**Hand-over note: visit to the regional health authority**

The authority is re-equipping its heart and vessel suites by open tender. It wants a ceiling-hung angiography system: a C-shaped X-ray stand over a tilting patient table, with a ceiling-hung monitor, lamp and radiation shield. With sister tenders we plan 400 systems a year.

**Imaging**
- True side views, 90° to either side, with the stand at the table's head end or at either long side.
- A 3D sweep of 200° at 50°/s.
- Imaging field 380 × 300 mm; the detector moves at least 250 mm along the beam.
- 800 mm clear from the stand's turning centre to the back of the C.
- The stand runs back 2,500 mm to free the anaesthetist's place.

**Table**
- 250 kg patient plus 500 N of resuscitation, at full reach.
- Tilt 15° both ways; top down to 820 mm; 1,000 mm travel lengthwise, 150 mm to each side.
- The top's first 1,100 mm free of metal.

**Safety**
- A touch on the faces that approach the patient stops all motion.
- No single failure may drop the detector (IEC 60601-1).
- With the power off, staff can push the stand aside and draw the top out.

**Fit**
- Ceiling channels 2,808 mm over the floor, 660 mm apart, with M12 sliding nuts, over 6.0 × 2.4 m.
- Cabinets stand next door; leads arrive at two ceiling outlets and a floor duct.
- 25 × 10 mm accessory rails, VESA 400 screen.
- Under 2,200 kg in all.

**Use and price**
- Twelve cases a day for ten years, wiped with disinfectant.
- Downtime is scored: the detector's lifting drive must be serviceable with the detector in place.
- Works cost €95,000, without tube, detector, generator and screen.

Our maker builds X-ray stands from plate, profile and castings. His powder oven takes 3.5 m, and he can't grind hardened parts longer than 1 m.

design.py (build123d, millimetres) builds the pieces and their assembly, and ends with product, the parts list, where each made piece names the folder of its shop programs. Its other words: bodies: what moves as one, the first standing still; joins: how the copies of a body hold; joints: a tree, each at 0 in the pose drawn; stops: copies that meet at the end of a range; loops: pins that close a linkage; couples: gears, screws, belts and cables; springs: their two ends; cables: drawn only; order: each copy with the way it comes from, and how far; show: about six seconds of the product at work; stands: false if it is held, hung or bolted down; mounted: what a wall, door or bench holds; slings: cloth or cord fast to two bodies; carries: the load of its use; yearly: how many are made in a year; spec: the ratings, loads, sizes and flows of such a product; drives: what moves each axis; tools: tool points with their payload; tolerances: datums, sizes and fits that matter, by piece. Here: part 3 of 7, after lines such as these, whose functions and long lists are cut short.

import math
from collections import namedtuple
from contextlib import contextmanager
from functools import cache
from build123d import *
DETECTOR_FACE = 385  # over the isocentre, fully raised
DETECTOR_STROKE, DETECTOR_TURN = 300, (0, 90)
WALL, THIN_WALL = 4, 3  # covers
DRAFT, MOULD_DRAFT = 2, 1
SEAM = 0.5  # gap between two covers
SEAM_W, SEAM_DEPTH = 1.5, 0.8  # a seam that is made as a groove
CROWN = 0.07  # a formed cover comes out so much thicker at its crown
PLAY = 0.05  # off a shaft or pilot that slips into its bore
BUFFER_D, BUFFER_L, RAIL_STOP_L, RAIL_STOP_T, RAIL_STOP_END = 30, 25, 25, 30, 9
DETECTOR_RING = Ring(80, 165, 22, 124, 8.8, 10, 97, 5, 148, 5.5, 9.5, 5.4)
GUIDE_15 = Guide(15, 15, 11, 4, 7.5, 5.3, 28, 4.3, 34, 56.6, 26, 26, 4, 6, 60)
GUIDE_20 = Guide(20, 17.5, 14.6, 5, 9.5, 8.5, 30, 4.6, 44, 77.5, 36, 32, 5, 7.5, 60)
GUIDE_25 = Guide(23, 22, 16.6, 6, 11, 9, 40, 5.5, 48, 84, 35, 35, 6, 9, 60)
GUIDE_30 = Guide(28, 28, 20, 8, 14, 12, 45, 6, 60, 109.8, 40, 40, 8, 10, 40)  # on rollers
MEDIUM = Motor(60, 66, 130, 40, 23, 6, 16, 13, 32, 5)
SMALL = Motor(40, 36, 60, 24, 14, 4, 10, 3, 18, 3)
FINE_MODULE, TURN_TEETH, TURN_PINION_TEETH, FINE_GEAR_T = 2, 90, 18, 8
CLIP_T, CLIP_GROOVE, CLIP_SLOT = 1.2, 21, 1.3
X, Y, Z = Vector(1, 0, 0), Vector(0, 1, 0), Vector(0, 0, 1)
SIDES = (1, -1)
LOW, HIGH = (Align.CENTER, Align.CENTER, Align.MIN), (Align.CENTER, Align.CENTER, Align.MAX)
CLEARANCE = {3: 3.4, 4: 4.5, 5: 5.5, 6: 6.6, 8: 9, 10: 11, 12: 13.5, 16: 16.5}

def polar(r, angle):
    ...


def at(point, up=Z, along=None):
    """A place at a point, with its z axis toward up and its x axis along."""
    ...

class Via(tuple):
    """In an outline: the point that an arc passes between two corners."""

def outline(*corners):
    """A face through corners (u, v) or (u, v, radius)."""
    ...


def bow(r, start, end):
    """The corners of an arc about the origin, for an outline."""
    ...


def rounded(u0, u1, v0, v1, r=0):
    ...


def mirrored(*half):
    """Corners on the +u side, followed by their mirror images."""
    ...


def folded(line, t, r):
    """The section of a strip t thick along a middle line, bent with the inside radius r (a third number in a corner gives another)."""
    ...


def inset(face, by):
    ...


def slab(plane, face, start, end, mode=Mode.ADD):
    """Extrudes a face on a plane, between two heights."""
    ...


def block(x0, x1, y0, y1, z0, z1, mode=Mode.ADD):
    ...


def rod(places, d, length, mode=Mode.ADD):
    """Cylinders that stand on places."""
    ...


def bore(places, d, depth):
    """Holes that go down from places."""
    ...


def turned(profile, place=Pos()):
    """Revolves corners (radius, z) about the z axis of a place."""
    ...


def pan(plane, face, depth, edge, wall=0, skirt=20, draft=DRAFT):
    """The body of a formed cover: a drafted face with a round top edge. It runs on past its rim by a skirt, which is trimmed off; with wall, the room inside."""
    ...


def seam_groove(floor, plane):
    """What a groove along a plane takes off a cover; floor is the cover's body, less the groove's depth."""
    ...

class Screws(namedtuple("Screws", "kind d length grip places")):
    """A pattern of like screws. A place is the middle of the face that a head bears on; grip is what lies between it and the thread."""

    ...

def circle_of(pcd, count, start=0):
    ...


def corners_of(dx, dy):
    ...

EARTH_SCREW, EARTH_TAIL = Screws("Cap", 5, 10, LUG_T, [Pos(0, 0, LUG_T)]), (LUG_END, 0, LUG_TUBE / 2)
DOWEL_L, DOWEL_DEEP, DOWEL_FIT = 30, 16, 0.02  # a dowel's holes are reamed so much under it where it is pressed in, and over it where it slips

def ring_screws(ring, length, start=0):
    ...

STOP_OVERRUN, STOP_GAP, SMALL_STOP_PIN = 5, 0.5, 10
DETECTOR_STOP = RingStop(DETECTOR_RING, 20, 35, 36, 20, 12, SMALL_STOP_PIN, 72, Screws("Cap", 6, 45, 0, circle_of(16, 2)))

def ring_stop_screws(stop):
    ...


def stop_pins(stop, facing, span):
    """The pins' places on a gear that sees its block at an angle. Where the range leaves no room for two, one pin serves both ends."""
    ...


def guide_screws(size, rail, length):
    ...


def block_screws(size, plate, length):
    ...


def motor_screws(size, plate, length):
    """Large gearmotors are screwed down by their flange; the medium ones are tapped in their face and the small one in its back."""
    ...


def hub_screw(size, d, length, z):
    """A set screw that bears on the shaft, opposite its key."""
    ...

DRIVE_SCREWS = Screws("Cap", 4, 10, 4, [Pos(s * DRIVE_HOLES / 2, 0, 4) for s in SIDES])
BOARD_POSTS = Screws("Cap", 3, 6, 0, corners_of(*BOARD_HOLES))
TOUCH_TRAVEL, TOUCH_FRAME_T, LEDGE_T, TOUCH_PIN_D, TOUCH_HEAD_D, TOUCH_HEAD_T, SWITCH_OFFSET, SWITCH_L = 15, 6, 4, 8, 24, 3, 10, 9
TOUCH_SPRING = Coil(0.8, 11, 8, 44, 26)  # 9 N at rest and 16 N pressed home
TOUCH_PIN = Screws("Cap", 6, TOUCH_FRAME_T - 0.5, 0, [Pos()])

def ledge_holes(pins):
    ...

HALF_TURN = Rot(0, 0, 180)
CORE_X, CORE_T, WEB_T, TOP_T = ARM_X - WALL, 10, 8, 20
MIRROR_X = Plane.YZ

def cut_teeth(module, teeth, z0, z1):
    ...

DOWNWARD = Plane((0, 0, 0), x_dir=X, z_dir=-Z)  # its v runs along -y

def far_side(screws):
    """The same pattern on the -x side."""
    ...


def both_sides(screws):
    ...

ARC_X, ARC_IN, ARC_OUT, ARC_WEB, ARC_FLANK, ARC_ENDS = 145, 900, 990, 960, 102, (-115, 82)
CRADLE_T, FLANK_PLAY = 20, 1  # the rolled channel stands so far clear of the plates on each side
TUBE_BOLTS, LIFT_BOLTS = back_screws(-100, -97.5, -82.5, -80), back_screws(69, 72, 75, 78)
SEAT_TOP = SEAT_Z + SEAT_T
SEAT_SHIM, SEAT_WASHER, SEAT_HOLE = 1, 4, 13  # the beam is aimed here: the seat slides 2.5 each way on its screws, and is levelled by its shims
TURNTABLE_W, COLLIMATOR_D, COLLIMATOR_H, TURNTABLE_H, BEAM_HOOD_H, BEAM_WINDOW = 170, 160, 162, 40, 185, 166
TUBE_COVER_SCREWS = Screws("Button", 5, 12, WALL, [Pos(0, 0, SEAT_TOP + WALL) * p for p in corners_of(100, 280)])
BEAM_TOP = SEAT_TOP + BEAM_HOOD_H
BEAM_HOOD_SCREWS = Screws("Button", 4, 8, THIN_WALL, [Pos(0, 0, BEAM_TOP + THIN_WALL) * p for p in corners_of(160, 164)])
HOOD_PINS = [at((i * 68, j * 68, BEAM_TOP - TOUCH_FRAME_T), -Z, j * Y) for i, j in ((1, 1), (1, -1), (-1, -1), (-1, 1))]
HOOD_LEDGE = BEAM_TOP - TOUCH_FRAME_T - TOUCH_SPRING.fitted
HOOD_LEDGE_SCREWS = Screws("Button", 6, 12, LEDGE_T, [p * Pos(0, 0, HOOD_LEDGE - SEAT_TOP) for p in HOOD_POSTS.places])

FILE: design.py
def make_hood_ledge():
    with BuildPart() as ledge:
        slab(Plane.XY, rounded(-94, 94, -110, 110, 30), HOOD_LEDGE - LEDGE_T, HOOD_LEDGE)
        bore(Pos(0, 0, HOOD_LEDGE), COLLIMATOR_D + 6, LEDGE_T)
        ledge_holes(HOOD_PINS)
        HOOD_LEDGE_SCREWS.clear()
    return ledge.part


def make_hood_frame():
    with BuildPart() as frame:
        slab(Plane.XY, rounded(-93, 93, -96, 96, 22), BEAM_TOP - TOUCH_FRAME_T, BEAM_TOP)
        bore(Pos(0, 0, BEAM_TOP), COLLIMATOR_D - 2, TOUCH_FRAME_T)
        for screws in (TOUCH_PIN.by(*HOOD_PINS), BEAM_HOOD_SCREWS):
            screws.tap(TOUCH_FRAME_T)
    return frame.part


def beam_window():
    return rounded(-BEAM_WINDOW / 2, BEAM_WINDOW / 2, -BEAM_WINDOW / 2, BEAM_WINDOW / 2, 40)


def make_beam_window():
    with BuildPart() as window:
        slab(Plane.XY, inset(beam_window(), SEAM), BEAM_TOP, BEAM_TOP + THIN_WALL)
    return window.part


TUBE_COVER_TOP, TUBE_SEAM_X, COLLAR, COLLAR_H = SEAT_TOP + WALL, 128, (226, 326, 38), TOUCH_TRAVEL + 4  # the hood sinks over the collar


def inside_arc(play):
    return at((-ARC_X - 50, 0, 0), X) * Cylinder(ARC_IN - play, 2 * ARC_X + 100, align=LOW, mode=Mode.PRIVATE)


def leaning_sides(z0, z1, wall):
    """As wide as the arc at z0, and narrower toward z1 by the draft."""
    lean = math.tan(math.radians(MOULD_DRAFT))
    slab(Plane.XZ, outline(*mirrored(*[(ARC_X - wall - (z - z0) * math.copysign(lean, z1 - z0), z) for z in (2 * z0 - z1, 2 * z1 - z0)])), -1000, 1000, Mode.INTERSECT)


@cache
def tube_cover_body(wall=0):
    """A lens that lies in the foot of the arc."""
    with BuildPart() as body:
        slab(Plane.YZ, inset(outline((-445, -940), (-385, -790, 120), (-225, TUBE_COVER_TOP, 250), (700, TUBE_COVER_TOP), (700, -940)), wall), -ARC_X - 10, ARC_X + 10)
        leaning_sides(-ARC_IN, TUBE_COVER_TOP, wall)
        fillet([e for e in body.edges() if abs(e.center().X) > 100 and -900 < e.center().Z and e.center().Y < 640], 22 - wall)
    return body.part


def hood_collar():
    foot, height = Plane.XY.offset(TUBE_COVER_TOP - 2), COLLAR_H + 2
    plan = rounded(-COLLAR[0] / 2, COLLAR[0] / 2, -COLLAR[1] / 2, COLLAR[1] / 2, COLLAR[2])
    with BuildPart() as collar:
        extrude(foot * plan, amount=height, taper=MOULD_DRAFT)
        extrude(foot * inset(plan, THIN_WALL), amount=height, taper=-MOULD_DRAFT, mode=Mode.SUBTRACT)
    return collar.part


def make_tube_cover():
    with BuildPart() as cover:
        add(tube_cover_body())
        add(tube_cover_body(WALL), mode=Mode.SUBTRACT)
        for side in SIDES:  # round the side panels
            add(seam_groove(tube_cover_body(SEAM_DEPTH), Plane(X * side * TUBE_SEAM_X, z_dir=side * X)), mode=Mode.SUBTRACT)
        add(hood_collar())
        add(inside_arc(1), mode=Mode.INTERSECT)
        window = outline(*mirrored((72, -115, 5), (72, -141, 10), (108, -141, 10), (108, 141, 10), (72, 141, 10), (72, 115, 5), (25, 115, 8), (25, 142, 12)))
        extrude(Plane.XY.offset(SEAT_TOP - 1) * window, amount=WALL + 2, taper=-DRAFT, mode=Mode.SUBTRACT)
        TUBE_COVER_SCREWS.clear()
    return cover.part


def beam_hood_body(wall=0):
    with BuildPart() as body:
        for z, x, y, r in ((TUBE_COVER_TOP + TOUCH_TRAVEL, 122, 176, 45), (BEAM_TOP - 70, 111, 148, 38), (BEAM_TOP + THIN_WALL, 98, 104, 25)):
            with BuildSketch(Plane.XY.offset(z)):
                RectangleRounded(2 * (x - wall), 2 * (y - 1.2 * wall), r - wall)
        loft()
        if wall:
            split(bisect_by=Plane.XY.offset(BEAM_TOP), keep=Keep.BOTTOM)
        else:
            fillet(body.edges().group_by(Axis.Z)[-1], 5)
    return body.part


def make_beam_hood():
    with BuildPart() as hood:
        add(beam_hood_body())
        add(beam_hood_body(THIN_WALL), mode=Mode.SUBTRACT)
        slab(Plane.XY, beam_window(), BEAM_TOP - 1, BEAM_TOP + THIN_WALL, Mode.SUBTRACT)
        BEAM_HOOD_SCREWS.clear()
    return hood.part


# ---------------------------------------------------------------- detector lift and turn
DETECTOR_L, DETECTOR_W, DETECTOR_H, BEZEL_H, FIELD = 500, 420, 106, 35, (410, 330)  # the window leaves a border of 15 round the 380 x 300 imaging field
DETECTOR_TOP = DETECTOR_FACE + DETECTOR_H
FRAME_T, FRAME_TOP = 8, DETECTOR_TOP - THIN_WALL
TURN_Z, TURN_T, TURN_R, TURN_TOP = DETECTOR_TOP + 6, 10, 150, DETECTOR_TOP + 92
TURN_FACE, TURN_TAIL = TURN_Z + TURN_T, 116
MAST_X, MAST_Y, MAST_TOP = ARC_FLANK - CRADLE_T - GUIDE_15.height, (150, 195), 935

MAST_MIDDLE, MAST_STOCK = sum(MAST_Y) / 2, 1  # both seats for the rails are milled so deep, in one set-up
MAST_SHOULDER = MAST_MIDDLE - GUIDE_15.w / 2
BOX_FRONT, BOX_SEAM, BOX_NOTCH, BOX_BACK, BOX_UNDER, BOX_EDGE = 110, 157, 210, 388, 514, 26
BOX_KNOB, BOX_KNOB_D, BOX_KNOB_H = (235, 745), 72, 30
MAST_RAIL_L = MAST_TOP - TURN_FACE - 3
MAST_RAILS = [at((s * MAST_X, MAST_MIDDLE, MAST_TOP - MAST_RAIL_L / 2), s * X, Z) for s in SIDES]
MAST_RAIL_SCREWS = guide_screws(GUIDE_15, MAST_RAIL_L, 20)
MAST_BLOCKS = [at((s * MAST_X, MAST_MIDDLE, TURN_FACE + z), s * X, Z) for s in SIDES for z in (36.5, 94.5)]  # 5 inside the rails at both ends of the stroke
MAST_BLOCK_SCREWS = block_screws(GUIDE_15, CRADLE_T, 25)
SPINDLE_Y, NUT_Z, NUT_ARM_T, NUT_SEAT, LIFT_BASE = 245, 870, 20, 28, (519, 551)  # the nut's screws land on the base 4 past the stroke
MAST_WAYS, MAST_WAY_X = (TURN_TOP - 12, NUT_Z + NUT_ARM_T + 13), 22  # the cables leave over the nut arm
NUT_ARM_SCREWS = Screws("Cap", 6, 45, 30, [at((s * 42, MAST_Y[1] + 30, NUT_Z + NUT_ARM_T / 2), Y) for s in SIDES])
LIFT_NUT_SCREWS = Screws("Cap", 5, 25, 10, [at((0, SPINDLE_Y, NUT_Z - 10), -Z) * p for p in circle_of(38, 4, 45)])
# The carriages alone space the cheeks; shims that are peeled to fit bring the drive in line with its nut
LIFT_BASE_SCREWS = Screws("Cap", 6, 30, CRADLE_T + SEAT_SHIM, [at((ARC_FLANK, y, sum(LIFT_BASE) / 2), X) for y in (260, 345)])
LIFT_MOTOR_Y, LIFT_MOTOR_TOP = 325, 660
CHEEK_WAYS = [((305, 818), 44), ((363, 664), 13)]  # place and diameter
# The housing is a front and two shells; each shell comes off sideways, wherever the mast stands, and lays the drives, the board and the screw bare
HOUSING_POSTS = Screws("Cap", 5, 10, 0, [at((ARC_FLANK, y, z), X) for y, z in ((205, 840), (185, 675), (207, 566))])
HOUSING_SCREWS = Screws("Button", 5, 12, THIN_WALL, [p * Pos(0, 0, ARC_X - ARC_FLANK) for p in HOUSING_POSTS.places])
FRONT_LUG_T, FRONT_LUG_Z = 12, (700, 820)
FRONT_LUG_SCREWS = Screws("Cap", 5, 25, FRONT_LUG_T, [at((ARC_FLANK + FRONT_LUG_T, 168, z), X) for z in (FRONT_LUG_Z[0] + 15, FRONT_LUG_Z[1] - 15)])
LIFT_DRIVES = [at((ARC_FLANK, 305, z), X, Y) for z in (600, 740)]
LIFT_BOARD = at((CRADLE_T - ARC_FLANK, 325, 735), X, Z)  # between the cheeks, where its plugs have room
WEIGHT_T = 20
WEIGHT_SCREWS = Screws("Cap", 8, 35, WEIGHT_T, [at((-ARC_FLANK - WEIGHT_T, 270, z), -X) for z in (590, 765)])
MAST_FOOT_SCREWS = Screws("Sunk", 6, 30, TURN_T, [at((s * (MAST_X - 8), MAST_MIDDLE + y, TURN_Z), -Z) for s in SIDES for y in (-13, 13)])
TURN_PLACE = Pos(0, 0, TURN_FACE)
TURN_BOLTS = ring_screws(DETECTOR_RING, 25).by(TURN_PLACE)
TURN_STOP_PLACE, TURN_PINS = TURN_PLACE * Rot(0, 0, -90), stop_pins(DETECTOR_STOP, 180, DETECTOR_TURN)
TURN_STOP_SCREWS = ring_stop_screws(DETECTOR_STOP).by(TURN_STOP_PLACE)
TURN_MOTOR = Pos(0, FINE_MODULE * (TURN_TEETH + TURN_PINION_TEETH) / 2, TURN_FACE + SMALL.depth)
TURN_MOTOR_SCREWS = motor_screws(SMALL, TURN_T, 16).by(TURN_MOTOR)
TURN_GEAR = Pos(0, 0, TURN_FACE + DETECTOR_RING.width) * Rot(0, 0, 90)
TURN_GEAR_H = SMALL.depth + SMALL.shoulder + SMALL.seat - DETECTOR_RING.width
TURN_GEAR_PROFILE = [(20, 0), (54, 0), (55, 1), (55, TURN_GEAR_H - FINE_GEAR_T), (FINE_MODULE * (TURN_TEETH / 2 + 1), TURN_GEAR_H - FINE_GEAR_T), (FINE_MODULE * (TURN_TEETH / 2 + 1), TURN_GEAR_H),
                     (45, TURN_GEAR_H), (45, 12), (20, 12)]
TURN_GEAR_SCREWS = Screws("Cap", 6, 25, 12.5, [Pos(0, 0, 12) * p for p in circle_of(60, 6)])
SPIGOT_H = TURN_FACE - FRAME_TOP
SPIGOT_PROFILE = [(20, 0), (54, 0), (55, 1), (55, SPIGOT_H), ((DETECTOR_RING.bore - PLAY) / 2, SPIGOT_H), ((DETECTOR_RING.bore - PLAY) / 2, SPIGOT_H + DETECTOR_RING.width - 1.5),
                  (DETECTOR_RING.bore / 2 - 1, SPIGOT_H + DETECTOR_RING.width - 0.5), (20, SPIGOT_H + DETECTOR_RING.width - 0.5)]
SPIGOT_SCREWS = Screws("Sunk", 6, 20, FRAME_T, [at((0, 0, FRAME_TOP - FRAME_T), -Z) * p for p in circle_of(94, 6, 30)])
PANEL_SCREWS = Screws("Sunk", 6, 20, FRAME_T, [Pos(0, 0, FRAME_TOP) * p for p in corners_of(360, 280)])
DETECTOR_LID_SCREWS = Screws("Button", 4, 10, THIN_WALL, [Pos(0, 0, DETECTOR_TOP) * p for p in circle_of(220, 4, 45)])
BEZEL_SCREWS = Screws("Button", 4, 8, THIN_WALL, [at((x, s * y, DETECTOR_FACE), -Z) for s in SIDES for x, y in ((-150, FIELD[1] / 2 + 13), (150, FIELD[1] / 2 + 13), (s * (FIELD[0] / 2 + 13), 0))])
BEZEL_TUCK, BEZEL_LAP, GRID_SEAT, PANEL_X, PANEL_W = 6, 4, 7, 208, 358  # the bezel slides up inside the lid
BEZEL_BACK = DETECTOR_FACE + THIN_WALL + TOUCH_FRAME_T
BEZEL_LEDGE, BEZEL_PIN_X = BEZEL_BACK + TOUCH_SPRING.fitted, PANEL_X + 2 + TOUCH_HEAD_D / 2
BEZEL_SIDES = [Pos(), HALF_TURN]
BEZEL_PINS = [turn * at((BEZEL_PIN_X, s * 135, BEZEL_BACK), Z, -s * Y) for turn in BEZEL_SIDES for s in SIDES]
BEZEL_POSTS = Screws("Cap", 4, 8, 0, [Pos(BEZEL_PIN_X - 5, s * 90, BEZEL_LEDGE + LEDGE_T) for s in SIDES])
BEZEL_POST_SCREWS = Screws("Sunk", 4, 16, FRAME_T, [Pos(p.position.X, p.position.Y, FRAME_TOP) for p in BEZEL_POSTS.by(*BEZEL_SIDES).places])
LATCH_T, LATCH_THROW, LATCH_REACH = 4, 7, 6  # the latches stand on the bezel, and reach over the grid's border only
LATCH_PLACES = [at((0, s * (FIELD[1] / 2 + 13), DETECTOR_FACE - CROWN), -Z, s * X) for s in SIDES]  # y points to the grid
LATCH_SCREWS = Screws("Sunk", 4, 12, LATCH_T + THIN_WALL + CROWN, [Pos(s * 21, 0, LATCH_T) for s in SIDES])
TURN_POSTS = Screws("Cap", 4, 8, 0, [Pos(0, 0, TURN_FACE) * p for p in corners_of(184, 124)])
TURN_COVER_SCREWS = Screws("Button", 4, 10, THIN_WALL, [p * Pos(0, 0, TURN_TOP - TURN_FACE) for p in TURN_POSTS.places])


def make_lift_cheek():
    with BuildPart() as cheek:
        slab(Plane.YZ, outline((MAST_Y[0], LIFT_BASE[0]), (BOX_BACK - 16, LIFT_BASE[0], 30), *bow(ARC_WEB, 67, 81)), ARC_FLANK - CRADLE_T, ARC_FLANK)
        LIFT_BOLTS.tap()
        MAST_BLOCK_SCREWS.by(*MAST_BLOCKS[:2]).clear()
        LIFT_BASE_SCREWS.clear()
        for screws in (DRIVE_SCREWS.by(*LIFT_DRIVES), BOARD_POSTS.by(Pos(2 * ARC_FLANK - CRADLE_T, 0, 0) * LIFT_BOARD), far_side(WEIGHT_SCREWS), HOUSING_POSTS, FRONT_LUG_SCREWS):
            screws.tap(CRADLE_T)
        for centre, d in CHEEK_WAYS:
            bore(at((ARC_FLANK, *centre), X), d, CRADLE_T)
    return cheek.part


def make_trim_weight():  # sets the drives and some of the tube's weight off
    with BuildPart() as weight:
        slab(Plane.YZ, rounded(216, 370, 555, 792, 12), -ARC_FLANK - WEIGHT_T, -ARC_FLANK)
        WEIGHT_SCREWS.clear()
    return weight.part


def mast_section():
    return Face(rounded(-MAST_X - MAST_STOCK, MAST_X + MAST_STOCK, *MAST_Y, 3).outer_wire(), [rounded(18 - MAST_X, MAST_X - 18, MAST_Y[0] + 8, MAST_Y[1] - 8, 5).outer_wire()])


def make_detector_mast():
    with BuildPart() as mast:
        slab(Plane.XY, mast_section(), TURN_FACE, MAST_TOP)
        for side in SIDES:
            block(side * MAST_X, side * (MAST_X + MAST_STOCK), MAST_SHOULDER, MAST_Y[1], TURN_FACE, MAST_TOP, Mode.SUBTRACT)
        MAST_RAIL_SCREWS.by(*MAST_RAILS).tap(18)
        MAST_FOOT_SCREWS.tap()
        NUT_ARM_SCREWS.tap()
        bore([at((x, y, z), way) for x, y, z, way in ((-20, MAST_Y[0], MAST_WAYS[0], -Y), (20, MAST_Y[0], MAST_WAYS[0], -Y), (MAST_WAY_X, MAST_Y[1], MAST_WAYS[1], Y))], 22, 13)
    return mast.part


def make_nut_arm():
    with BuildPart() as arm:
        slab(Plane.XY, outline(*mirrored((MAST_X, MAST_Y[1]), (MAST_X, MAST_Y[1] + 30), (28, MAST_Y[1] + 30, 8), (28, SPINDLE_Y + 28, 15))), NUT_Z, NUT_Z + NUT_ARM_T)
        rod(Pos(0, SPINDLE_Y, NUT_Z), NUT_SEAT, NUT_ARM_T, Mode.SUBTRACT)
        NUT_ARM_SCREWS.clear()
        LIFT_NUT_SCREWS.tap(NUT_ARM_T)
    return arm.part


def spindle_foot(d, play=0):
    """The journal of a ball screw, with the collar of its thrust bearings; z = 0 is the top of its housing."""
    r = 0.4 * d + play
    return [(0, -28 - play), (r + 4, -28 - play), (r + 4, -20 + play), (r, -20 + play), (r, 1)]


def make_spindle(d, length, *tapped):
    with BuildPart() as spindle:
        turned([*spindle_foot(d), (d / 2, 1), (d / 2, length - 1), (d / 2 - 1, length), (0, length)])
        for screws in tapped:
            screws.tap()
    return spindle.part


def make_ball_nut(d, body, flange, thick, above, below, screws, tapped=False):
    """z = 0 is the top of its flange."""
    with BuildPart() as nut:
        rod(Pos(0, 0, -thick), flange, thick)
        rod(Pos(0, 0, -below), body - PLAY, above + below)
        rod(Pos(0, 0, -below), d + 0.2, above + below, Mode.SUBTRACT)
        if tapped:
            screws.tap(thick)
        else:
            screws.clear()
    return nut.part


def make_lift_drive():
    with BuildPart() as drive:
        block(CRADLE_T - ARC_FLANK + SEAT_SHIM, ARC_FLANK - CRADLE_T - SEAT_SHIM, 220, 360, *LIFT_BASE)  # holds the gears and the screw's brake
        slab(Plane.XY, rounded(-30, 30, LIFT_MOTOR_Y - 30, LIFT_MOTOR_Y + 30, 8), LIFT_BASE[1], LIFT_MOTOR_TOP - 10)
        bore_top = Pos(0, SPINDLE_Y, LIFT_BASE[1])
        revolve(bore_top * (Plane.XZ * outline(*spindle_foot(16, PLAY), (0, 1))), axis=Axis.Z.located(bore_top), mode=Mode.SUBTRACT)
        rod(Pos(0, LIFT_MOTOR_Y, LIFT_MOTOR_TOP - 10), 14, 10)
        both_sides(LIFT_BASE_SCREWS).tap()
    return drive.part


@cache
def lift_shell_body(side, wall=0):
    rim = BOX_UNDER - ARC_X * math.tan(math.radians(MOULD_DRAFT))
    with BuildPart() as body:
        add(pan(Plane.YZ, outline((60, rim, 35), (BOX_BACK + 2, rim, 47), (BOX_BACK + 24, 740, 58), (700, 723, 35), (700, 1000, 35), (60, 1000, 35)), ARC_X, BOX_EDGE, wall, draft=MOULD_DRAFT))
        if side > 0:
            add(pan(Plane.YZ.offset(ARC_X), Pos(*BOX_KNOB) * Face(Wire.make_circle(BOX_KNOB_D / 2)), BOX_KNOB_H, 12, wall))
    return body.part if side > 0 else body.part.mirror(MIRROR_X)


def tail_notch():
    """The detector's arm passes here."""
    return outline(*mirrored((TURN_TAIL + 7, BOX_UNDER - 50), (TURN_TAIL + 4, TURN_TOP + 22, 16)))


def lift_shell_room(side):
    """What a shell may fill: inside the arc, behind the front and on its side of the middle."""
    with BuildPart() as room:
        block(side * SEAM / 2, side * (ARC_X + 80), BOX_SEAM + SEAM, 800, 400, 1000)
        rod(at((-300, 0, 0), X), 2 * (ARC_IN - SEAM), 600, Mode.INTERSECT)
        block(-TURN_TAIL - 6, TURN_TAIL + 6, 0, BOX_NOTCH, 400, TURN_TOP, Mode.SUBTRACT)
    return room.part


def lift_front_body(wall=0):
    return pan(Plane.XZ.offset(-BOX_SEAM), rounded(-ARC_X, ARC_X, BOX_UNDER, 1000, BOX_EDGE + 2), BOX_SEAM - BOX_FRONT, BOX_EDGE, wall, draft=MOULD_DRAFT)


def lift_front_room():
    with BuildPart() as room:
        block(-ARC_X - 40, ARC_X + 40, 0, BOX_SEAM, 400, 1000)
        add(inside_arc(SEAM), mode=Mode.INTERSECT)
        extrude(Plane.XZ.offset(-BOX_SEAM) * tail_notch(), amount=BOX_SEAM, taper=MOULD_DRAFT, mode=Mode.SUBTRACT)
    return room.part


def make_lift_shell(side):
    panel = outline((172, 1000), (172, 548, 30), (310, 548, 60), (345, 790, 70), (600, 790), (600, 1000))
    with BuildPart() as shell:
        add(lift_shell_body(side))
        add(lift_shell_body(side, THIN_WALL), mode=Mode.SUBTRACT)
        add(lift_shell_room(side), mode=Mode.INTERSECT)
        slab(Plane.YZ, Face(panel.outer_wire(), [inset(panel, SEAM_W).outer_wire()]), *sorted((side * (ARC_X - SEAM_DEPTH), side * ARC_X)), Mode.SUBTRACT)
        (HOUSING_SCREWS if side > 0 else far_side(HOUSING_SCREWS)).clear()
    return shell.part


def make_lift_front():
    with BuildPart() as front:
        add(lift_front_body())
        add(lift_front_body(THIN_WALL), mode=Mode.SUBTRACT)
        add(lift_front_room(), mode=Mode.INTERSECT)
    return front.part


def make_front_lug():
    with BuildPart() as lug:
        slab(Plane.YZ, rounded(BOX_FRONT + THIN_WALL, 180, *FRONT_LUG_Z, 2), ARC_FLANK, ARC_FLANK + FRONT_LUG_T)
        FRONT_LUG_SCREWS.clear()
    return lug.part


def turn_plan(end):
    """A round nose, blended into the tail."""
    lean = 32
    nose = polar(TURN_R, lean)
    corner = nose[1] + (nose[0] - TURN_TAIL) / math.tan(math.radians(lean))
    return outline(nose, (TURN_TAIL, corner, 60), (TURN_TAIL, end, 18), (-TURN_TAIL, end, 18), (-TURN_TAIL, corner, 60), (-nose[0], nose[1]), Via((0, -TURN_R)))


def make_turn_plate():
    with BuildPart() as plate:
        slab(Plane.XY, turn_plan(MAST_Y[1] + 5), TURN_Z, TURN_FACE)
        bore(TURN_PLACE, DETECTOR_RING.pitch + DETECTOR_RING.roller, TURN_T)
        TURN_BOLTS.tap(TURN_T)
        TURN_STOP_SCREWS.tap(TURN_T)
        TURN_POSTS.tap(TURN_T)
        MAST_FOOT_SCREWS.clear()
        TURN_MOTOR_SCREWS.clear()
    return plate.part


def turn_cover_body(wall=0):
    return pan(Plane.XY.offset(TURN_FACE), turn_plan(MAST_Y[1]), TURN_TOP - TURN_FACE, 12, wall)


def make_turn_cover():
    with BuildPart() as cover:
        add(turn_cover_body())
        add(turn_cover_body(THIN_WALL), mode=Mode.SUBTRACT)
        block(-200, 200, -200, MAST_Y[0] - 1, TURN_FACE + SEAM, TURN_TOP, Mode.INTERSECT)
        TURN_COVER_SCREWS.clear()
    return cover.part


def make_detector_gear():
    with BuildPart() as gear:
        turned(TURN_GEAR_PROFILE)
        cut_teeth(FINE_MODULE, TURN_TEETH, TURN_GEAR_H - FINE_GEAR_T, TURN_GEAR_H)
        TURN_GEAR_SCREWS.clear()
        rod(TURN_PINS, SMALL_STOP_PIN - DOWEL_FIT, TURN_GEAR_H, Mode.SUBTRACT)
    return gear.part


def make_detector_spigot():
    with BuildPart() as spigot:
        turned(SPIGOT_PROFILE)
        TURN_GEAR_SCREWS.by(Pos(0, 0, -FRAME_TOP) * TURN_GEAR).tap()
        SPIGOT_SCREWS.seen_from(Pos(0, 0, FRAME_TOP)).tap(SPIGOT_H)
    return spigot.part


def make_detector_frame():
    with BuildPart() as frame:
        slab(Plane.XY, rounded(-230, 230, -165, 165, 25), FRAME_TOP - FRAME_T, FRAME_TOP)
        bore(Pos(0, 0, FRAME_TOP), 40, FRAME_T)
        slab(Plane.XY, rounded(0, BEZEL_PIN_X, -5, 5, 4), FRAME_TOP - FRAME_T, FRAME_TOP, Mode.SUBTRACT)  # for the switches' lead
        BEZEL_POST_SCREWS.clear()
        SPIGOT_SCREWS.clear()
        PANEL_SCREWS.clear()
        DETECTOR_LID_SCREWS.tap(FRAME_T)
    return frame.part


def make_detector_panel():
    with BuildPart() as panel:
        slab(Plane.XY, rounded(-PANEL_X, PANEL_X, -PANEL_W / 2, PANEL_W / 2, 25), BEZEL_BACK + TOUCH_TRAVEL, FRAME_TOP - FRAME_T)
        PANEL_SCREWS.tap()
    return panel.part


def grid_window():
    return rounded(-FIELD[0] / 2, FIELD[0] / 2, -FIELD[1] / 2, FIELD[1] / 2, 12)


def make_bezel_frame():  # carries the bezel, the grid and its latches
    with BuildPart() as frame:
        slab(Plane.XY, inset(detector_plan(), BEZEL_TUCK + 14), BEZEL_BACK - TOUCH_FRAME_T, BEZEL_BACK)
        slab(Plane.XY, inset(grid_window(), GRID_SEAT), BEZEL_BACK - TOUCH_FRAME_T, BEZEL_BACK, Mode.SUBTRACT)
        for screws in (TOUCH_PIN.by(*BEZEL_PINS), BEZEL_SCREWS, LATCH_SCREWS.by(*LATCH_PLACES)):
            screws.tap(TOUCH_FRAME_T)
    return frame.part


def make_bezel_ledge():
    with BuildPart() as ledge:
        slab(Plane.XY, rounded(BEZEL_PIN_X - TOUCH_HEAD_D / 2, BEZEL_PIN_X + TOUCH_HEAD_D / 2, -148, 148, 5), BEZEL_LEDGE, BEZEL_LEDGE + LEDGE_T)
        ledge_holes(BEZEL_PINS[:2])
        BEZEL_POSTS.tap(LEDGE_T)
    return ledge.part


def detector_plan():
    return rounded(-DETECTOR_L / 2, DETECTOR_L / 2, -DETECTOR_W / 2, DETECTOR_W / 2, 50)


def detector_lid_body(wall=0):
    return pan(Plane.XY.offset(DETECTOR_FACE + BEZEL_H), detector_plan(), DETECTOR_H - BEZEL_H, 14, wall)


def lid_seam(by=0):
    """Round the panel in the lid's top."""
    return inset(detector_plan(), 24 + by).outer_wire()


def make_detector_lid():
    with BuildPart() as lid:
        add(detector_lid_body())
        add(detector_lid_body(THIN_WALL), mode=Mode.SUBTRACT)
        block(-300, 300, -300, 300, DETECTOR_FACE + BEZEL_H, DETECTOR_TOP, Mode.INTERSECT)
        bore(Pos(0, 0, DETECTOR_TOP), 120, THIN_WALL)
        slab(Plane.XY, Face(lid_seam(), [lid_seam(SEAM_W)]), DETECTOR_TOP - SEAM_DEPTH, DETECTOR_TOP, Mode.SUBTRACT)
        DETECTOR_LID_SCREWS.clear()
    return lid.part


def bezel_body(wall=0):
    return pan(DOWNWARD.offset(-DETECTOR_FACE - BEZEL_H - BEZEL_LAP), inset(detector_plan(), BEZEL_TUCK), BEZEL_H + BEZEL_LAP, 12, wall)


def make_detector_bezel():
    with BuildPart() as bezel:
        add(bezel_body())
        add(bezel_body(THIN_WALL), mode=Mode.SUBTRACT)
        block(-300, 300, -300, 300, DETECTOR_FACE, DETECTOR_FACE + BEZEL_H + BEZEL_LAP, Mode.INTERSECT)
        slab(Plane.XY, grid_window(), DETECTOR_FACE, DETECTOR_FACE + THIN_WALL, Mode.SUBTRACT)
        BEZEL_SCREWS.clear()
        bore([p * Pos(0, 0, -LATCH_T) for p in LATCH_SCREWS.by(*LATCH_PLACES).places], CLEARANCE[LATCH_SCREWS.d], 2 * THIN_WALL)
    return bezel.part


def make_scatter_grid():
    with BuildPart() as grid:
        slab(Plane.XY, inset(grid_window(), 0.3), DETECTOR_FACE, DETECTOR_FACE + THIN_WALL)
    return grid.part


def latch_bolt(play=0, run=0):
    """The bolt with its thumb rib; with play and run, the room for it."""
    mode = Mode.SUBTRACT if play else Mode.ADD
    block(-12 - play, 12 + play, -3 - run - play, 13 + LATCH_REACH, -play, 2.5 + play, mode)
    block(-8 - play, 8 + play, 2 - run, 6, 0, LATCH_T + 1, mode)


def make_grid_latch():
    with BuildPart() as latch:
        latch_bolt()
    return latch.part


def make_latch_case():
    with BuildPart() as case:
        slab(Plane.XY, rounded(-28, 28, -11.5, 11.5, 5), 0, LATCH_T)
        latch_bolt(0.1, LATCH_THROW)
        LATCH_SCREWS.clear()
    return case.part


# ---------------------------------------------------------------- patient table; its origin is on the floor, under the pedestal's middle
TABLE_Y, TABLE_TOP, TABLE_LIFT, TABLE_TILT, CROSS_FLOAT, LONG_FLOAT = -1080, 1000, (-260, 20), 17, 180, (-350, 850)
FLOOR_T, PLINTH_X, PLINTH_Y, PLINTH_TOP, PLINTH_T = 20, 205, 375, 270, 1.5
OVERRUN = 3  # from the lift's limit switches to its stops
COLUMN_X, COLUMN_FACE, COLUMN_TOP, COLUMN_T = 100, PLINTH_Y - 100, 550, 16
LIFT_X, LIFT_SEAT, LIFT_RAIL_L = 60, COLUMN_FACE + 2, COLUMN_TOP - FLOOR_T - 2
LIFT_RAILS = [at((s * LIFT_X, LIFT_SEAT, COLUMN_TOP - LIFT_RAIL_L / 2), -Y, Z) for s in SIDES]
LIFT_RAIL_SCREWS = guide_screws(GUIDE_30, LIFT_RAIL_L, 30)
LIFT_BLOCKS = [at((s * LIFT_X, LIFT_SEAT, z), -Y, Z) for s in SIDES for z in (344, 468)]  # the rated patient at full reach puts 22 kN on each
SADDLE_T, SADDLE_SEAT, SEAT_W, SADDLE_X, SADDLE_Z, SADDLE_FOOT, CHEEK_T, RAM_BRIDGE_T = 25, 3, 63, 108, (293, 600), 285, 12, 25
SADDLE_FACE = LIFT_SEAT - GUIDE_30.height
SADDLE_BACK = SADDLE_FACE + SADDLE_SEAT - SADDLE_T
LIFT_BLOCK_SCREWS = block_screws(GUIDE_30, SADDLE_T - SADDLE_SEAT, 30)
JACK_Y, JACK_H, SHELF_Z, SHELF_T, STOP_DISC = 150, 90, 458, 20, (56, 10)
JACK = Pos(0, JACK_Y, FLOOR_T + JACK_H)
JACK_NUT_L = SHELF_Z + TABLE_LIFT[0] - OVERRUN - FLOOR_T - JACK_H  # with its safety nut; it lands on the jack
JACK_SPINDLE_L = SHELF_Z + SHELF_T + TABLE_LIFT[1] + OVERRUN - FLOOR_T - JACK_H  # the shelf meets the disc on its end
JACK_SCREWS = Screws("Cap", 10, 30, 14, [Pos(0, JACK_Y, FLOOR_T + 14) * p for p in corners_of(124, 60)])
JACK_NUT_SCREWS = Screws("Sunk", 8, 30, SHELF_T, [Pos(0, JACK_Y, SHELF_Z + SHELF_T) * p for p in circle_of(66, 4, 45)])
SPINDLE_STOP = Pos(0, 0, JACK_SPINDLE_L)
SPINDLE_STOP_SCREW = Screws("Sunk", 12, 35, STOP_DISC[1], [Pos(0, 0, STOP_DISC[1])])
PIVOT, PIN_D, BUSH_D = (315, 795), 22, 25
PIN_SEAT, PIN_END = PIN_D - 0.02, 6  # the pins are ground shafting, pressed in lightly and kept by a circlip at each end
PIN_SHIM, EYE_W = 2, 36  # each gap between two welded frames is filled with shim rings, picked at assembly to leave 0.1
RAM_Y, LUG_RISE, LUG_GAP, HEAD_Z = -70, 27, EYE_W / 2 + PIN_SHIM + 0.1, 835
RAM_FOOT, RAM_HEAD = SADDLE_FOOT + RAM_BRIDGE_T + LUG_RISE, HEAD_Z - LUG_RISE
TILT_X = SADDLE_X + CHEEK_T + PIN_SHIM + 1.6
DECK_SLOPE, DECK_T, DECK_X = 14, 4, 218
DECK = Pos(0, 0, 630) * Rot(DECK_SLOPE, 0, 0)
DECK_SCREWS = Screws("Cap", 5, 16, DECK_T, [Pos(SADDLE_X + CHEEK_T / 2, v, DECK_T) for v in (-90, 60, 200)])
SHELL_X, SHELL_Y, SHELL_FOOT = 235, 450, 315  # fully lowered, the hard rim stays 55 over the floor
EDGE_H, EDGE_W, EDGE_TUCK, EDGE_LIP, EDGE_GAP = 43, 12, 7, 20, 45  # the soft switch edge under it stops the lift at a touch
PEDESTAL_SCREWS = Screws("Button", 4, 10, WALL + 0.2, [Pos(DECK_X - 8, v, DECK_T + WALL + 0.2) for v in (-240, 0, 240)])
HEAD_TOP, HEAD_X, HEAD_Y, HEAD_SKIRT = HEAD_Z + CHEEK_T, 196, 424, 775
HEAD_NOTCH, HEAD_NOTCH_H = rounded(HEAD_X - 15, HEAD_X + 11, -235, -165, 8), 22
HEAD_SCREWS = Screws("Button", 5, 12, THIN_WALL, [Pos(0, 0, HEAD_TOP + THIN_WALL) * p for p in corners_of(210, 640)])
BASE_T, BASE_X, BASE_Y, BASE_WAY = 12, 90, 290, 22
GUIDE_SEAT, GUIDE_SEAT_W, RAIL_SEAT_W, CROSS_RAIL_Y = 2, 50, 22, 240  # rails and carriages lie in milled seats, against the inner shoulder
BASE_TOP = HEAD_TOP + BASE_T
BASE_SCREWS = Screws("Cap", 12, 25, BASE_T, [Pos(0, 0, BASE_TOP) * p for p in corners_of(124, 400)])
CROSS_Z, CROSS_T, CROSS_X, CROSS_Y = BASE_TOP + GUIDE_20.height - 2 * GUIDE_SEAT, 25, 260, 340
CROSS_TOP = CROSS_Z + CROSS_T
CROSS_RAILS = [at((0, s * CROSS_RAIL_Y, CROSS_Z + GUIDE_SEAT), -Z) for s in SIDES]
CROSS_OVERRUN = 10  # the carriages stay on their rails while a buffer gives
CROSS_RAIL_L = 2 * (CROSS_X + CROSS_OVERRUN)
CROSS_RAIL_SCREWS = guide_screws(GUIDE_20, CROSS_RAIL_L, 16)
CROSS_BLOCKS = [p * Pos(s * (CROSS_X - CROSS_FLOAT - GUIDE_20.block_l / 2), 0, 0) for p in CROSS_RAILS for s in SIDES]
CROSS_BLOCK_SCREWS = block_screws(GUIDE_20, BASE_T - GUIDE_SEAT, 16)._replace(kind="Sunk")
# A stop on each edge of the cross plate meets a buffer on a block in the middle of the base
FLOAT_STOP_Y, FLOAT_STOP_W, FLOAT_STOP_T, FLOAT_STOP_GAP, FLOAT_BUFFER_D = 166, 40, 10, 2, 20
STOP_SCREWS = Screws("Sunk", 6, 20, FLOAT_STOP_T, [at((FLOAT_STOP_T, s * 11, CROSS_Z + CROSS_T / 2), X) for s in SIDES])
STOP_PLACES = [Pos(0, FLOAT_STOP_Y, 0) * turn * Pos(CROSS_X, 0, 0) for turn in (Pos(), HALF_TURN)]
BUFFER_BLOCK, BUFFER_BLOCK_L = Pos(0, FLOAT_STOP_Y, BASE_TOP), 2 * (CROSS_X - CROSS_FLOAT - BUFFER_L)
BUFFER_BLOCK_W, BUFFER_BLOCK_H = 30, FLOAT_STOP_GAP + FLOAT_BUFFER_D
BUFFER_BLOCK_SCREWS = Screws("Sunk", 8, 30, BUFFER_BLOCK_H, [Pos(s * 22, 0, BUFFER_BLOCK_H) for s in SIDES])
FLOAT_BUFFERS = Screws("Cap", 6, 10, 0, [at((s * BUFFER_BLOCK_L / 2, 0, FLOAT_STOP_GAP + FLOAT_BUFFER_D / 2), s * X) for s in SIDES])
# The magnet rides on a leaf, which takes the holding force and lets it pull itself flat on to the strip. Released, it sinks back by its air gap; it is drawn holding, with its leaf flat
BRAKE, BRAKE_SIZE, STRIP_L, STRIP_T, STRIP_BACK = Pos(0, 120, BASE_TOP), (100, 48), 2 * CROSS_FLOAT + 110, 4, CROSS_Z + GUIDE_SEAT - BASE_TOP
LEAF_L, LEAF_T, LEAF_SHIM = 176, 0.5, SEAT_SHIM  # the shims under its ends are peeled to an air gap of 0.2
LEAF_SCREWS = Screws("Cap", 6, 12, LEAF_T + LEAF_SHIM, [Pos(0, 0, LEAF_T + LEAF_SHIM) * p for p in corners_of(160, 28)])
BRAKE_SCREWS = Screws("Button", 6, 10, LEAF_T, [at((0, s * 14, LEAF_SHIM), -Z) for s in SIDES])
STRIP_SCREWS = Screws("Sunk", 5, 16, STRIP_T, [at((s * x, 0, STRIP_BACK - STRIP_T), -Z) for s in SIDES for x in (105, 215)])
SCALE, SCALE_SIZE, READ_GAP = Pos(0, -130, BASE_TOP), (2 * CROSS_FLOAT + 60, 10, 1.5), 0.5  # tells the controller where the top is sideways
READ_HEAD = SCALE * Rot(0, 0, -90)
TOP_T, END_T, FINGER_GAP = 15, 15, 25
BEAM_Z, BEAM_TOP_Z, BEAM_FOOT, LONG_X = CROSS_TOP - GUIDE_SEAT + GUIDE_25.height, TABLE_TOP - TOP_T, CROSS_TOP + 5, 190
BEAM_L, BEAM_Y = 2 * (CROSS_Y + FINGER_GAP) + LONG_FLOAT[1] - LONG_FLOAT[0], -sum(LONG_FLOAT) / 2
BEAM_MIDDLE = (BEAM_Z + BEAM_TOP_Z) / 2
TOP_X, TOP_ENDS = 250, (BEAM_Y - BEAM_L / 2 - END_T, 1960)
KEEL_X, KEEL_Y, KEEL_Z = 110, (420, BEAM_Y + BEAM_L / 2 + END_T + 5), TABLE_TOP - 50
BEAMS = [Pos(0, BEAM_Y, 0), Pos(0, BEAM_Y, 0) * HALF_TURN]
LONG_RAIL_L = BEAM_L - 10
LONG_RAIL = at((LONG_X, 0, BEAM_Z), -Z, Y)
LONG_RAIL_SCREWS = guide_screws(GUIDE_25, LONG_RAIL_L, 25)
LONG_BLOCKS = [at((i * LONG_X, j * 290, BEAM_Z), -Z, Y) for i in SIDES for j in SIDES]
LONG_BLOCK_SCREWS = block_screws(GUIDE_25, CROSS_T - GUIDE_SEAT, 30)
TOP_COUNTERBORE = 15
TOP_SCREWS = Screws("Cap", 8, 45, 35, [at((TOP_X - 16, s * y, BEAM_TOP_Z - 35), -Z) for s in SIDES for y in (130, 690, 810, 930)])
END_SCREWS = Screws("Sunk", 8, 35, END_T, [at((s * x, END_T, BEAM_MIDDLE), Y) for s in SIDES for x in (172, 232)])
END_PLACES = [p * Pos(0, BEAM_L / 2, 0) for p in BEAMS]
SIDE_RAIL_X, SIDE_RAIL_Z, SIDE_RAIL_GAP, SIDE_RAIL = TOP_X + 30, BEAM_Z + 11.5, 25, (10, 25)  # European accessory rail, 25 x 10
RAIL_POST_L, RAIL_POST_H, RAIL_POST_PITCH = 70, 14, 435  # solid blocks, low enough for the clamps' lips to pass
RAIL_POSTS = [Pos(TOP_X, k * RAIL_POST_PITCH, SIDE_RAIL_Z) for k in range(-2, 3)]
RAIL_POST_SCREWS = Screws("Sunk", 8, 55, SIDE_RAIL_GAP + SIDE_RAIL[0], [at((SIDE_RAIL_GAP + SIDE_RAIL[0], s * 20, 0), X) for s in SIDES])
SIDE_RAIL_SCREWS = RAIL_POST_SCREWS.by(*RAIL_POSTS)
RACK_MODULE, RACK_W, RACK_L, RACK_PITCH, FLOAT_TEETH, BEAM_X = 1.5, 17, 1300, 125, 22, 133  # the rack is square, with its teeth down
RACK_LINE, FLOAT_R = BEAM_TOP_Z - 12 - RACK_W + RACK_MODULE, RACK_MODULE * FLOAT_TEETH / 2
RACK = Pos(BEAM_X - RACK_W, 0, RACK_LINE)
RACK_SCREWS = Screws("Cap", 5, 25, RACK_W, [at((0, (k - 4.5) * RACK_PITCH, 8), -X) for k in range(10)])
FLOAT_T, FLOAT_FACE, FLOAT_Z = 12, 86, RACK_LINE - FLOAT_R
FLOAT_MOTOR = at((FLOAT_FACE, 0, FLOAT_Z), X, -Y)
FLOAT_MOTOR_SCREWS = motor_screws(MEDIUM, FLOAT_T, 22).by(FLOAT_MOTOR)
FLOAT_FEET = Screws("Cap", 6, 35, CROSS_T, [at((FLOAT_FACE + FLOAT_T / 2, s * 42, CROSS_Z), -Z) for s in SIDES])
FLOAT_SCREW = hub_screw(MEDIUM, 6, 6, 7.5)
TABLE_DRIVES = [Pos(-s * 128, -215, FLOOR_T) for s in SIDES]  # lift, tilt
TABLE_BOARD, FLOAT_DRIVE = Pos(0, -215, FLOOR_T), at((-60, 70, CROSS_TOP), Z, -X)
TABLE_EARTH, FLOAT_EARTH = at((165, 10, FLOOR_T), Z, -Y), at((-20, -110, CROSS_TOP), Z, Y)
TABLE_RESCUE, TABLE_BUTTON = at((-70, -275, CROSS_TOP), Z, -Y), at((70, 18 - CROSS_Y, CROSS_Z), -Z)  # the button is under the plate's foot end
PLINTH_SCREWS = Screws("Button", 5, 10, PLINTH_T, [at((62, s * (PLINTH_Y + PLINTH_T), z), s * Y) for s in SIDES for z in (60, 180)])
FLOOR_DUCT, TROUGH_X, RISER, CROSS_WAY = (165, -90), -95, (-55, 30), (-110, -50)  # ways for the cables
PANEL_T, PANEL_GAP, PANEL_Y, PLUG_L = 5, 42, 70 - PLINTH_Y, 63  # the sockets lie so deep that the shells pass their plugs
SOCKETS = Screws("Cap", 16, PANEL_T + 10, PANEL_T, [at((0, PANEL_Y, z), -Y) for z in (75, 135)])


def make_floor_plate():
    with BuildPart() as plate:
        slab(Plane.XY, rounded(-PLINTH_X - 14, PLINTH_X + 14, -PLINTH_Y - 18, PLINTH_Y + 18, 125), 0, FLOOR_T)
        rod(corners_of(330, 560) + corners_of(330, 260)[::2], 22, FLOOR_T, Mode.SUBTRACT)  # M20 floor anchors
        bore(Pos(*FLOOR_DUCT, FLOOR_T), 50, FLOOR_T)
        slab(Plane.XY, rounded(TROUGH_X - 14, TROUGH_X + 14, -165, 30, 8), 0, FLOOR_T, Mode.SUBTRACT)  # takes the jack's cable under the lowered saddle
        JACK_SCREWS.tap(FLOOR_T)
        EARTH_SCREW.by(TABLE_EARTH).tap()
        DRIVE_SCREWS.by(*TABLE_DRIVES).tap()
        BOARD_POSTS.by(TABLE_BOARD).tap()
    return plate.part


def make_table_column():
    """Its top slopes away under the tilt pin. The rails lie on milled seats, against their shoulders."""
    with BuildPart() as column:
        section = rounded(-COLUMN_X, COLUMN_X, COLUMN_FACE, PLINTH_Y, 1.5 * COLUMN_T)
        slab(Plane.XY, section, FLOOR_T, COLUMN_TOP + 10)
        slab(Plane.XY, inset(section, COLUMN_T), FLOOR_T, COLUMN_TOP + 10, Mode.SUBTRACT)
        split(bisect_by=Plane((0, LIFT_SEAT, COLUMN_TOP), z_dir=Y + Z), keep=Keep.BOTTOM)
        for side in SIDES:
            block(side * (LIFT_X - GUIDE_30.w / 2), side * COLUMN_X, COLUMN_FACE, LIFT_SEAT, FLOOR_T, COLUMN_TOP + 10, Mode.SUBTRACT)
        LIFT_RAIL_SCREWS.by(*LIFT_RAILS).tap(COLUMN_T)
        PLINTH_SCREWS.by(Pos(), HALF_TURN).tap(COLUMN_T)
    return column.part

def make_socket_panel():
    x, flange, back = PANEL_GAP + PANEL_T / 2, PANEL_T / 2 - PLINTH_Y, PANEL_Y + PANEL_T / 2
    with BuildPart() as panel:
        slab(Plane.XY, folded(mirrored((80, flange), (x, flange), (x, back)), PANEL_T, 8), FLOOR_T, PLINTH_TOP)
        PLINTH_SCREWS.by(Pos(), HALF_TURN).tap(PANEL_T)
        SOCKETS.clear()
    return panel.part


def make_panel_socket():
    with BuildPart() as socket:
        rod(Pos(0, 0, -SOCKETS.length), SOCKETS.d, SOCKETS.length)
        rod(Pos(), 26, 8)
        rod(Pos(), 20, PLUG_L)  # its plug
    return socket.part


def make_plinth():
    x, y = PLINTH_X + PLINTH_T / 2, PLINTH_Y + PLINTH_T / 2
    with BuildPart() as plinth:
        slab(Plane.XY, folded([(PANEL_GAP, y), (x, y), (x, -y), (PANEL_GAP, -y)], PLINTH_T, 110), FLOOR_T, PLINTH_TOP)
        PLINTH_SCREWS.clear()
    return plinth.part


def make_screw_jack():
    half = JACK_H / 2
    with BuildPart() as jack:
        slab(Plane.XY, rounded(-half, half, -half, half, 8), -JACK_H, 0)
        slab(Plane.XY, rounded(-76, 76, -half, half, 8), -JACK_H, 14 - JACK_H)
        slab(Plane.XZ, rounded(-40, 40, -half - 40, 40 - half, 10), half, half + 125)  # servo motor
        revolve(Plane.XZ * outline(*spindle_foot(32, PLAY), (0, 1)), axis=Axis.Z, mode=Mode.SUBTRACT)
        JACK_SCREWS.seen_from(JACK).clear()
    return jack.part


def make_spindle_stop():
    with BuildPart() as disc:
        rod(Pos(), *STOP_DISC)
        SPINDLE_STOP_SCREW.clear()
    return disc.part


def deck_z(y):
    return DECK.position.Z + y * math.tan(math.radians(DECK_SLOPE))


def make_saddle_plate():
    with BuildPart() as plate:
        block(-SADDLE_X, SADDLE_X, SADDLE_BACK, SADDLE_BACK + SADDLE_T, *SADDLE_Z)
        for side in SIDES:  # the carriages' seats
            block(side * LIFT_X - SEAT_W / 2, side * LIFT_X + SEAT_W / 2, SADDLE_FACE, SADDLE_FACE + SADDLE_SEAT, *SADDLE_Z, Mode.SUBTRACT)
        LIFT_BLOCK_SCREWS.by(*LIFT_BLOCKS).clear()
    return plate.part


def make_saddle_cheek():
    y, z = PIVOT
    with BuildPart() as cheek:
        slab(Plane.YZ, outline((-125, SADDLE_FOOT), (SADDLE_FACE + 15, SADDLE_FOOT, 10), (y + 28, 440, 60), (y + 28, z + 28, 27), (y - 22, z + 28, 27), (245, deck_z(245)), (-125, deck_z(-125))),
             SADDLE_X, SADDLE_X + CHEEK_T)
        slab(Plane.YZ, rounded(-20, 70, 380, 540, 40), SADDLE_X, SADDLE_X + CHEEK_T, Mode.SUBTRACT)
        rod(at((SADDLE_X, *PIVOT), X), PIN_SEAT, CHEEK_T, Mode.SUBTRACT)
        rod(at((SADDLE_X, RAM_Y, RAM_FOOT), X), PIN_D + 6, CHEEK_T, Mode.SUBTRACT)  # lets the reamer and the ram's pin pass
        DECK_SCREWS.by(DECK).tap()
    return cheek.part


def make_nut_shelf():
    with BuildPart() as shelf:
        block(-SADDLE_X, SADDLE_X, JACK_Y - 60, SADDLE_BACK, SHELF_Z, SHELF_Z + SHELF_T)
        rod(Pos(0, JACK_Y, SHELF_Z), 38, SHELF_T, Mode.SUBTRACT)
        JACK_NUT_SCREWS.clear()
    return shelf.part


def make_ram_bridge():
    with BuildPart() as bridge:
        block(-SADDLE_X, SADDLE_X, RAM_Y - 42, RAM_Y + 42, SADDLE_FOOT, SADDLE_FOOT + RAM_BRIDGE_T)
    return bridge.part


def make_ram_lug():
    with BuildPart() as lug:
        slab(Plane.YZ, outline(*mirrored((32, -LUG_RISE), (20, 22, 18))), -CHEEK_T / 2, CHEEK_T / 2)
        rod(at((-CHEEK_T / 2, 0, 0), X), PIN_SEAT, CHEEK_T, Mode.SUBTRACT)
    return lug.part


TILT_PIN_L, RAM_PIN_L = 2 * (TILT_X + CHEEK_T + PIN_END), 2 * (LUG_GAP + CHEEK_T + PIN_END)
CLIP_FROM_END = PIN_END - 0.5  # to the groove's inner flank


def pin_profile(length):
    r, end = PIN_D / 2, length / 2
    return [(0, -end), (r - 0.5, -end), (r, 1.5 - end), (r, end - 1.5), (r - 0.5, end), (0, end)]


def clip_places(length):
    return [at((0, 0, s * (length / 2 - CLIP_FROM_END)), s * Z) for s in SIDES]


def make_pin(length):
    with BuildPart() as pin:
        turned(pin_profile(length))
        rod(clip_places(length), PIN_D, CLIP_SLOT, Mode.SUBTRACT)
        rod(clip_places(length), CLIP_GROOVE, CLIP_SLOT)
    return pin.part


def make_flanged_bush():
    with BuildPart() as bush:
        turned([(PIN_D / 2 + 0.05, -1.5), (16, -1.5), (16, 0), (BUSH_D / 2, 0), (BUSH_D / 2, CHEEK_T), (PIN_D / 2 + 0.05, CHEEK_T)])
    return bush.part


RAM_TUBE, RAM_ROD, RAM_ROD_D, RAM_MOTOR = 325, 320, 35, (72, 0, 215)


def ram_eye():
    rod(at((-EYE_W / 2, 0, 0), X), 44, EYE_W)


def make_ram_case():
    with BuildPart() as case:
        ram_eye()
        rod(Pos(), RAM_ROD_D, 30)
        slab(Plane.XY, rounded(-37, RAM_MOTOR[0] + 32, -37, 37, 20), 28, 85)  # gearbox
        rod(Pos(0, 0, 85), 70, RAM_TUBE - 85)
        rod(at(RAM_MOTOR, -Z), 60, RAM_MOTOR[2] - 85)  # servo motor
        bore(Pos(0, 0, RAM_TUBE), RAM_ROD_D + 0.1, RAM_TUBE - 33)
        rod(at((-LUG_GAP, 0, 0), X), PIN_D + 0.1, 2 * LUG_GAP, Mode.SUBTRACT)
    return case.part


def make_ram_rod():
    with BuildPart() as ram:
        ram_eye()
        rod(Pos(0, 0, -RAM_ROD), RAM_ROD_D, RAM_ROD)
        rod(at((-LUG_GAP, 0, 0), X), PIN_D + 0.1, 2 * LUG_GAP, Mode.SUBTRACT)
    return ram.part


def make_pedestal_deck():
    with BuildPart() as deck:
        slab(Plane.XY, rounded(-DECK_X, DECK_X, -440, 440, 175), 0, DECK_T)
        slab(Plane.XY, outline(*mirrored((SADDLE_X - 4, -150, 15), (SADDLE_X - 4, 235, 5), (SADDLE_X + CHEEK_T + 4, 235, 5), (SADDLE_X + CHEEK_T + 4, 394, 15))), 0, DECK_T, Mode.SUBTRACT)
        both_sides(DECK_SCREWS).clear()
        both_sides(PEDESTAL_SCREWS).tap(DECK_T)
    return deck.part


SHELL_LEAN = math.tan(math.radians(MOULD_DRAFT))


def half_oval(x, y0, y1, r, skirt=40):
    """The +x half of a plan, drafted along x."""
    return outline((-skirt, y0 - skirt * SHELL_LEAN), (x, y0 + x * SHELL_LEAN, r), (x, y1 - x * SHELL_LEAN, r), (-skirt, y1 + skirt * SHELL_LEAN))


def shell_plan(wall=0):
    return half_oval(SHELL_X - wall, wall - SHELL_Y, SHELL_Y - wall, 190 - wall)


def over_rim():
    return outline((SEAM / 2, SHELL_FOOT), (300, SHELL_FOOT + 300 * SHELL_LEAN), (300, 900), (SEAM / 2, 900))


@cache
def pedestal_body(side, wall=0):
    top = Plane(DECK * Pos(DECK_X, 0, DECK_T) * Rot(0, MOULD_DRAFT, 0) * Pos(0, 0, WALL - wall))
    with BuildPart() as body:
        slab(Plane.XY, shell_plan(wall), SHELL_FOOT - 50, 900)
        split(bisect_by=top, keep=Keep.BOTTOM)
        fillet([e for e in body.faces().sort_by(Axis.Z)[-1].edges() if e.center().X > -30], 14 - wall)
    return body.part if side > 0 else body.part.mirror(MIRROR_X)


def pedestal_window(side):
    with BuildPart() as window:
        slab(Plane(DECK), half_oval(198, -432, 434, 160), DECK_T - 1, DECK_T + 3 * WALL)
    return window.part if side > 0 else window.part.mirror(MIRROR_X)


def make_pedestal_shell(side, drilled=True):
    with BuildPart() as shell:
        add(pedestal_body(1))
        add(pedestal_body(1, WALL), mode=Mode.SUBTRACT)
        add(seam_groove(pedestal_body(1, SEAM_DEPTH), Plane(DECK).offset(-26)), mode=Mode.SUBTRACT)
        slab(Plane.XZ, over_rim(), -500, 500, Mode.INTERSECT)
        add(pedestal_window(1), mode=Mode.SUBTRACT)
        if drilled:
            PEDESTAL_SCREWS.by(DECK).clear()
    return shell.part if side > 0 else shell.part.mirror(MIRROR_X)
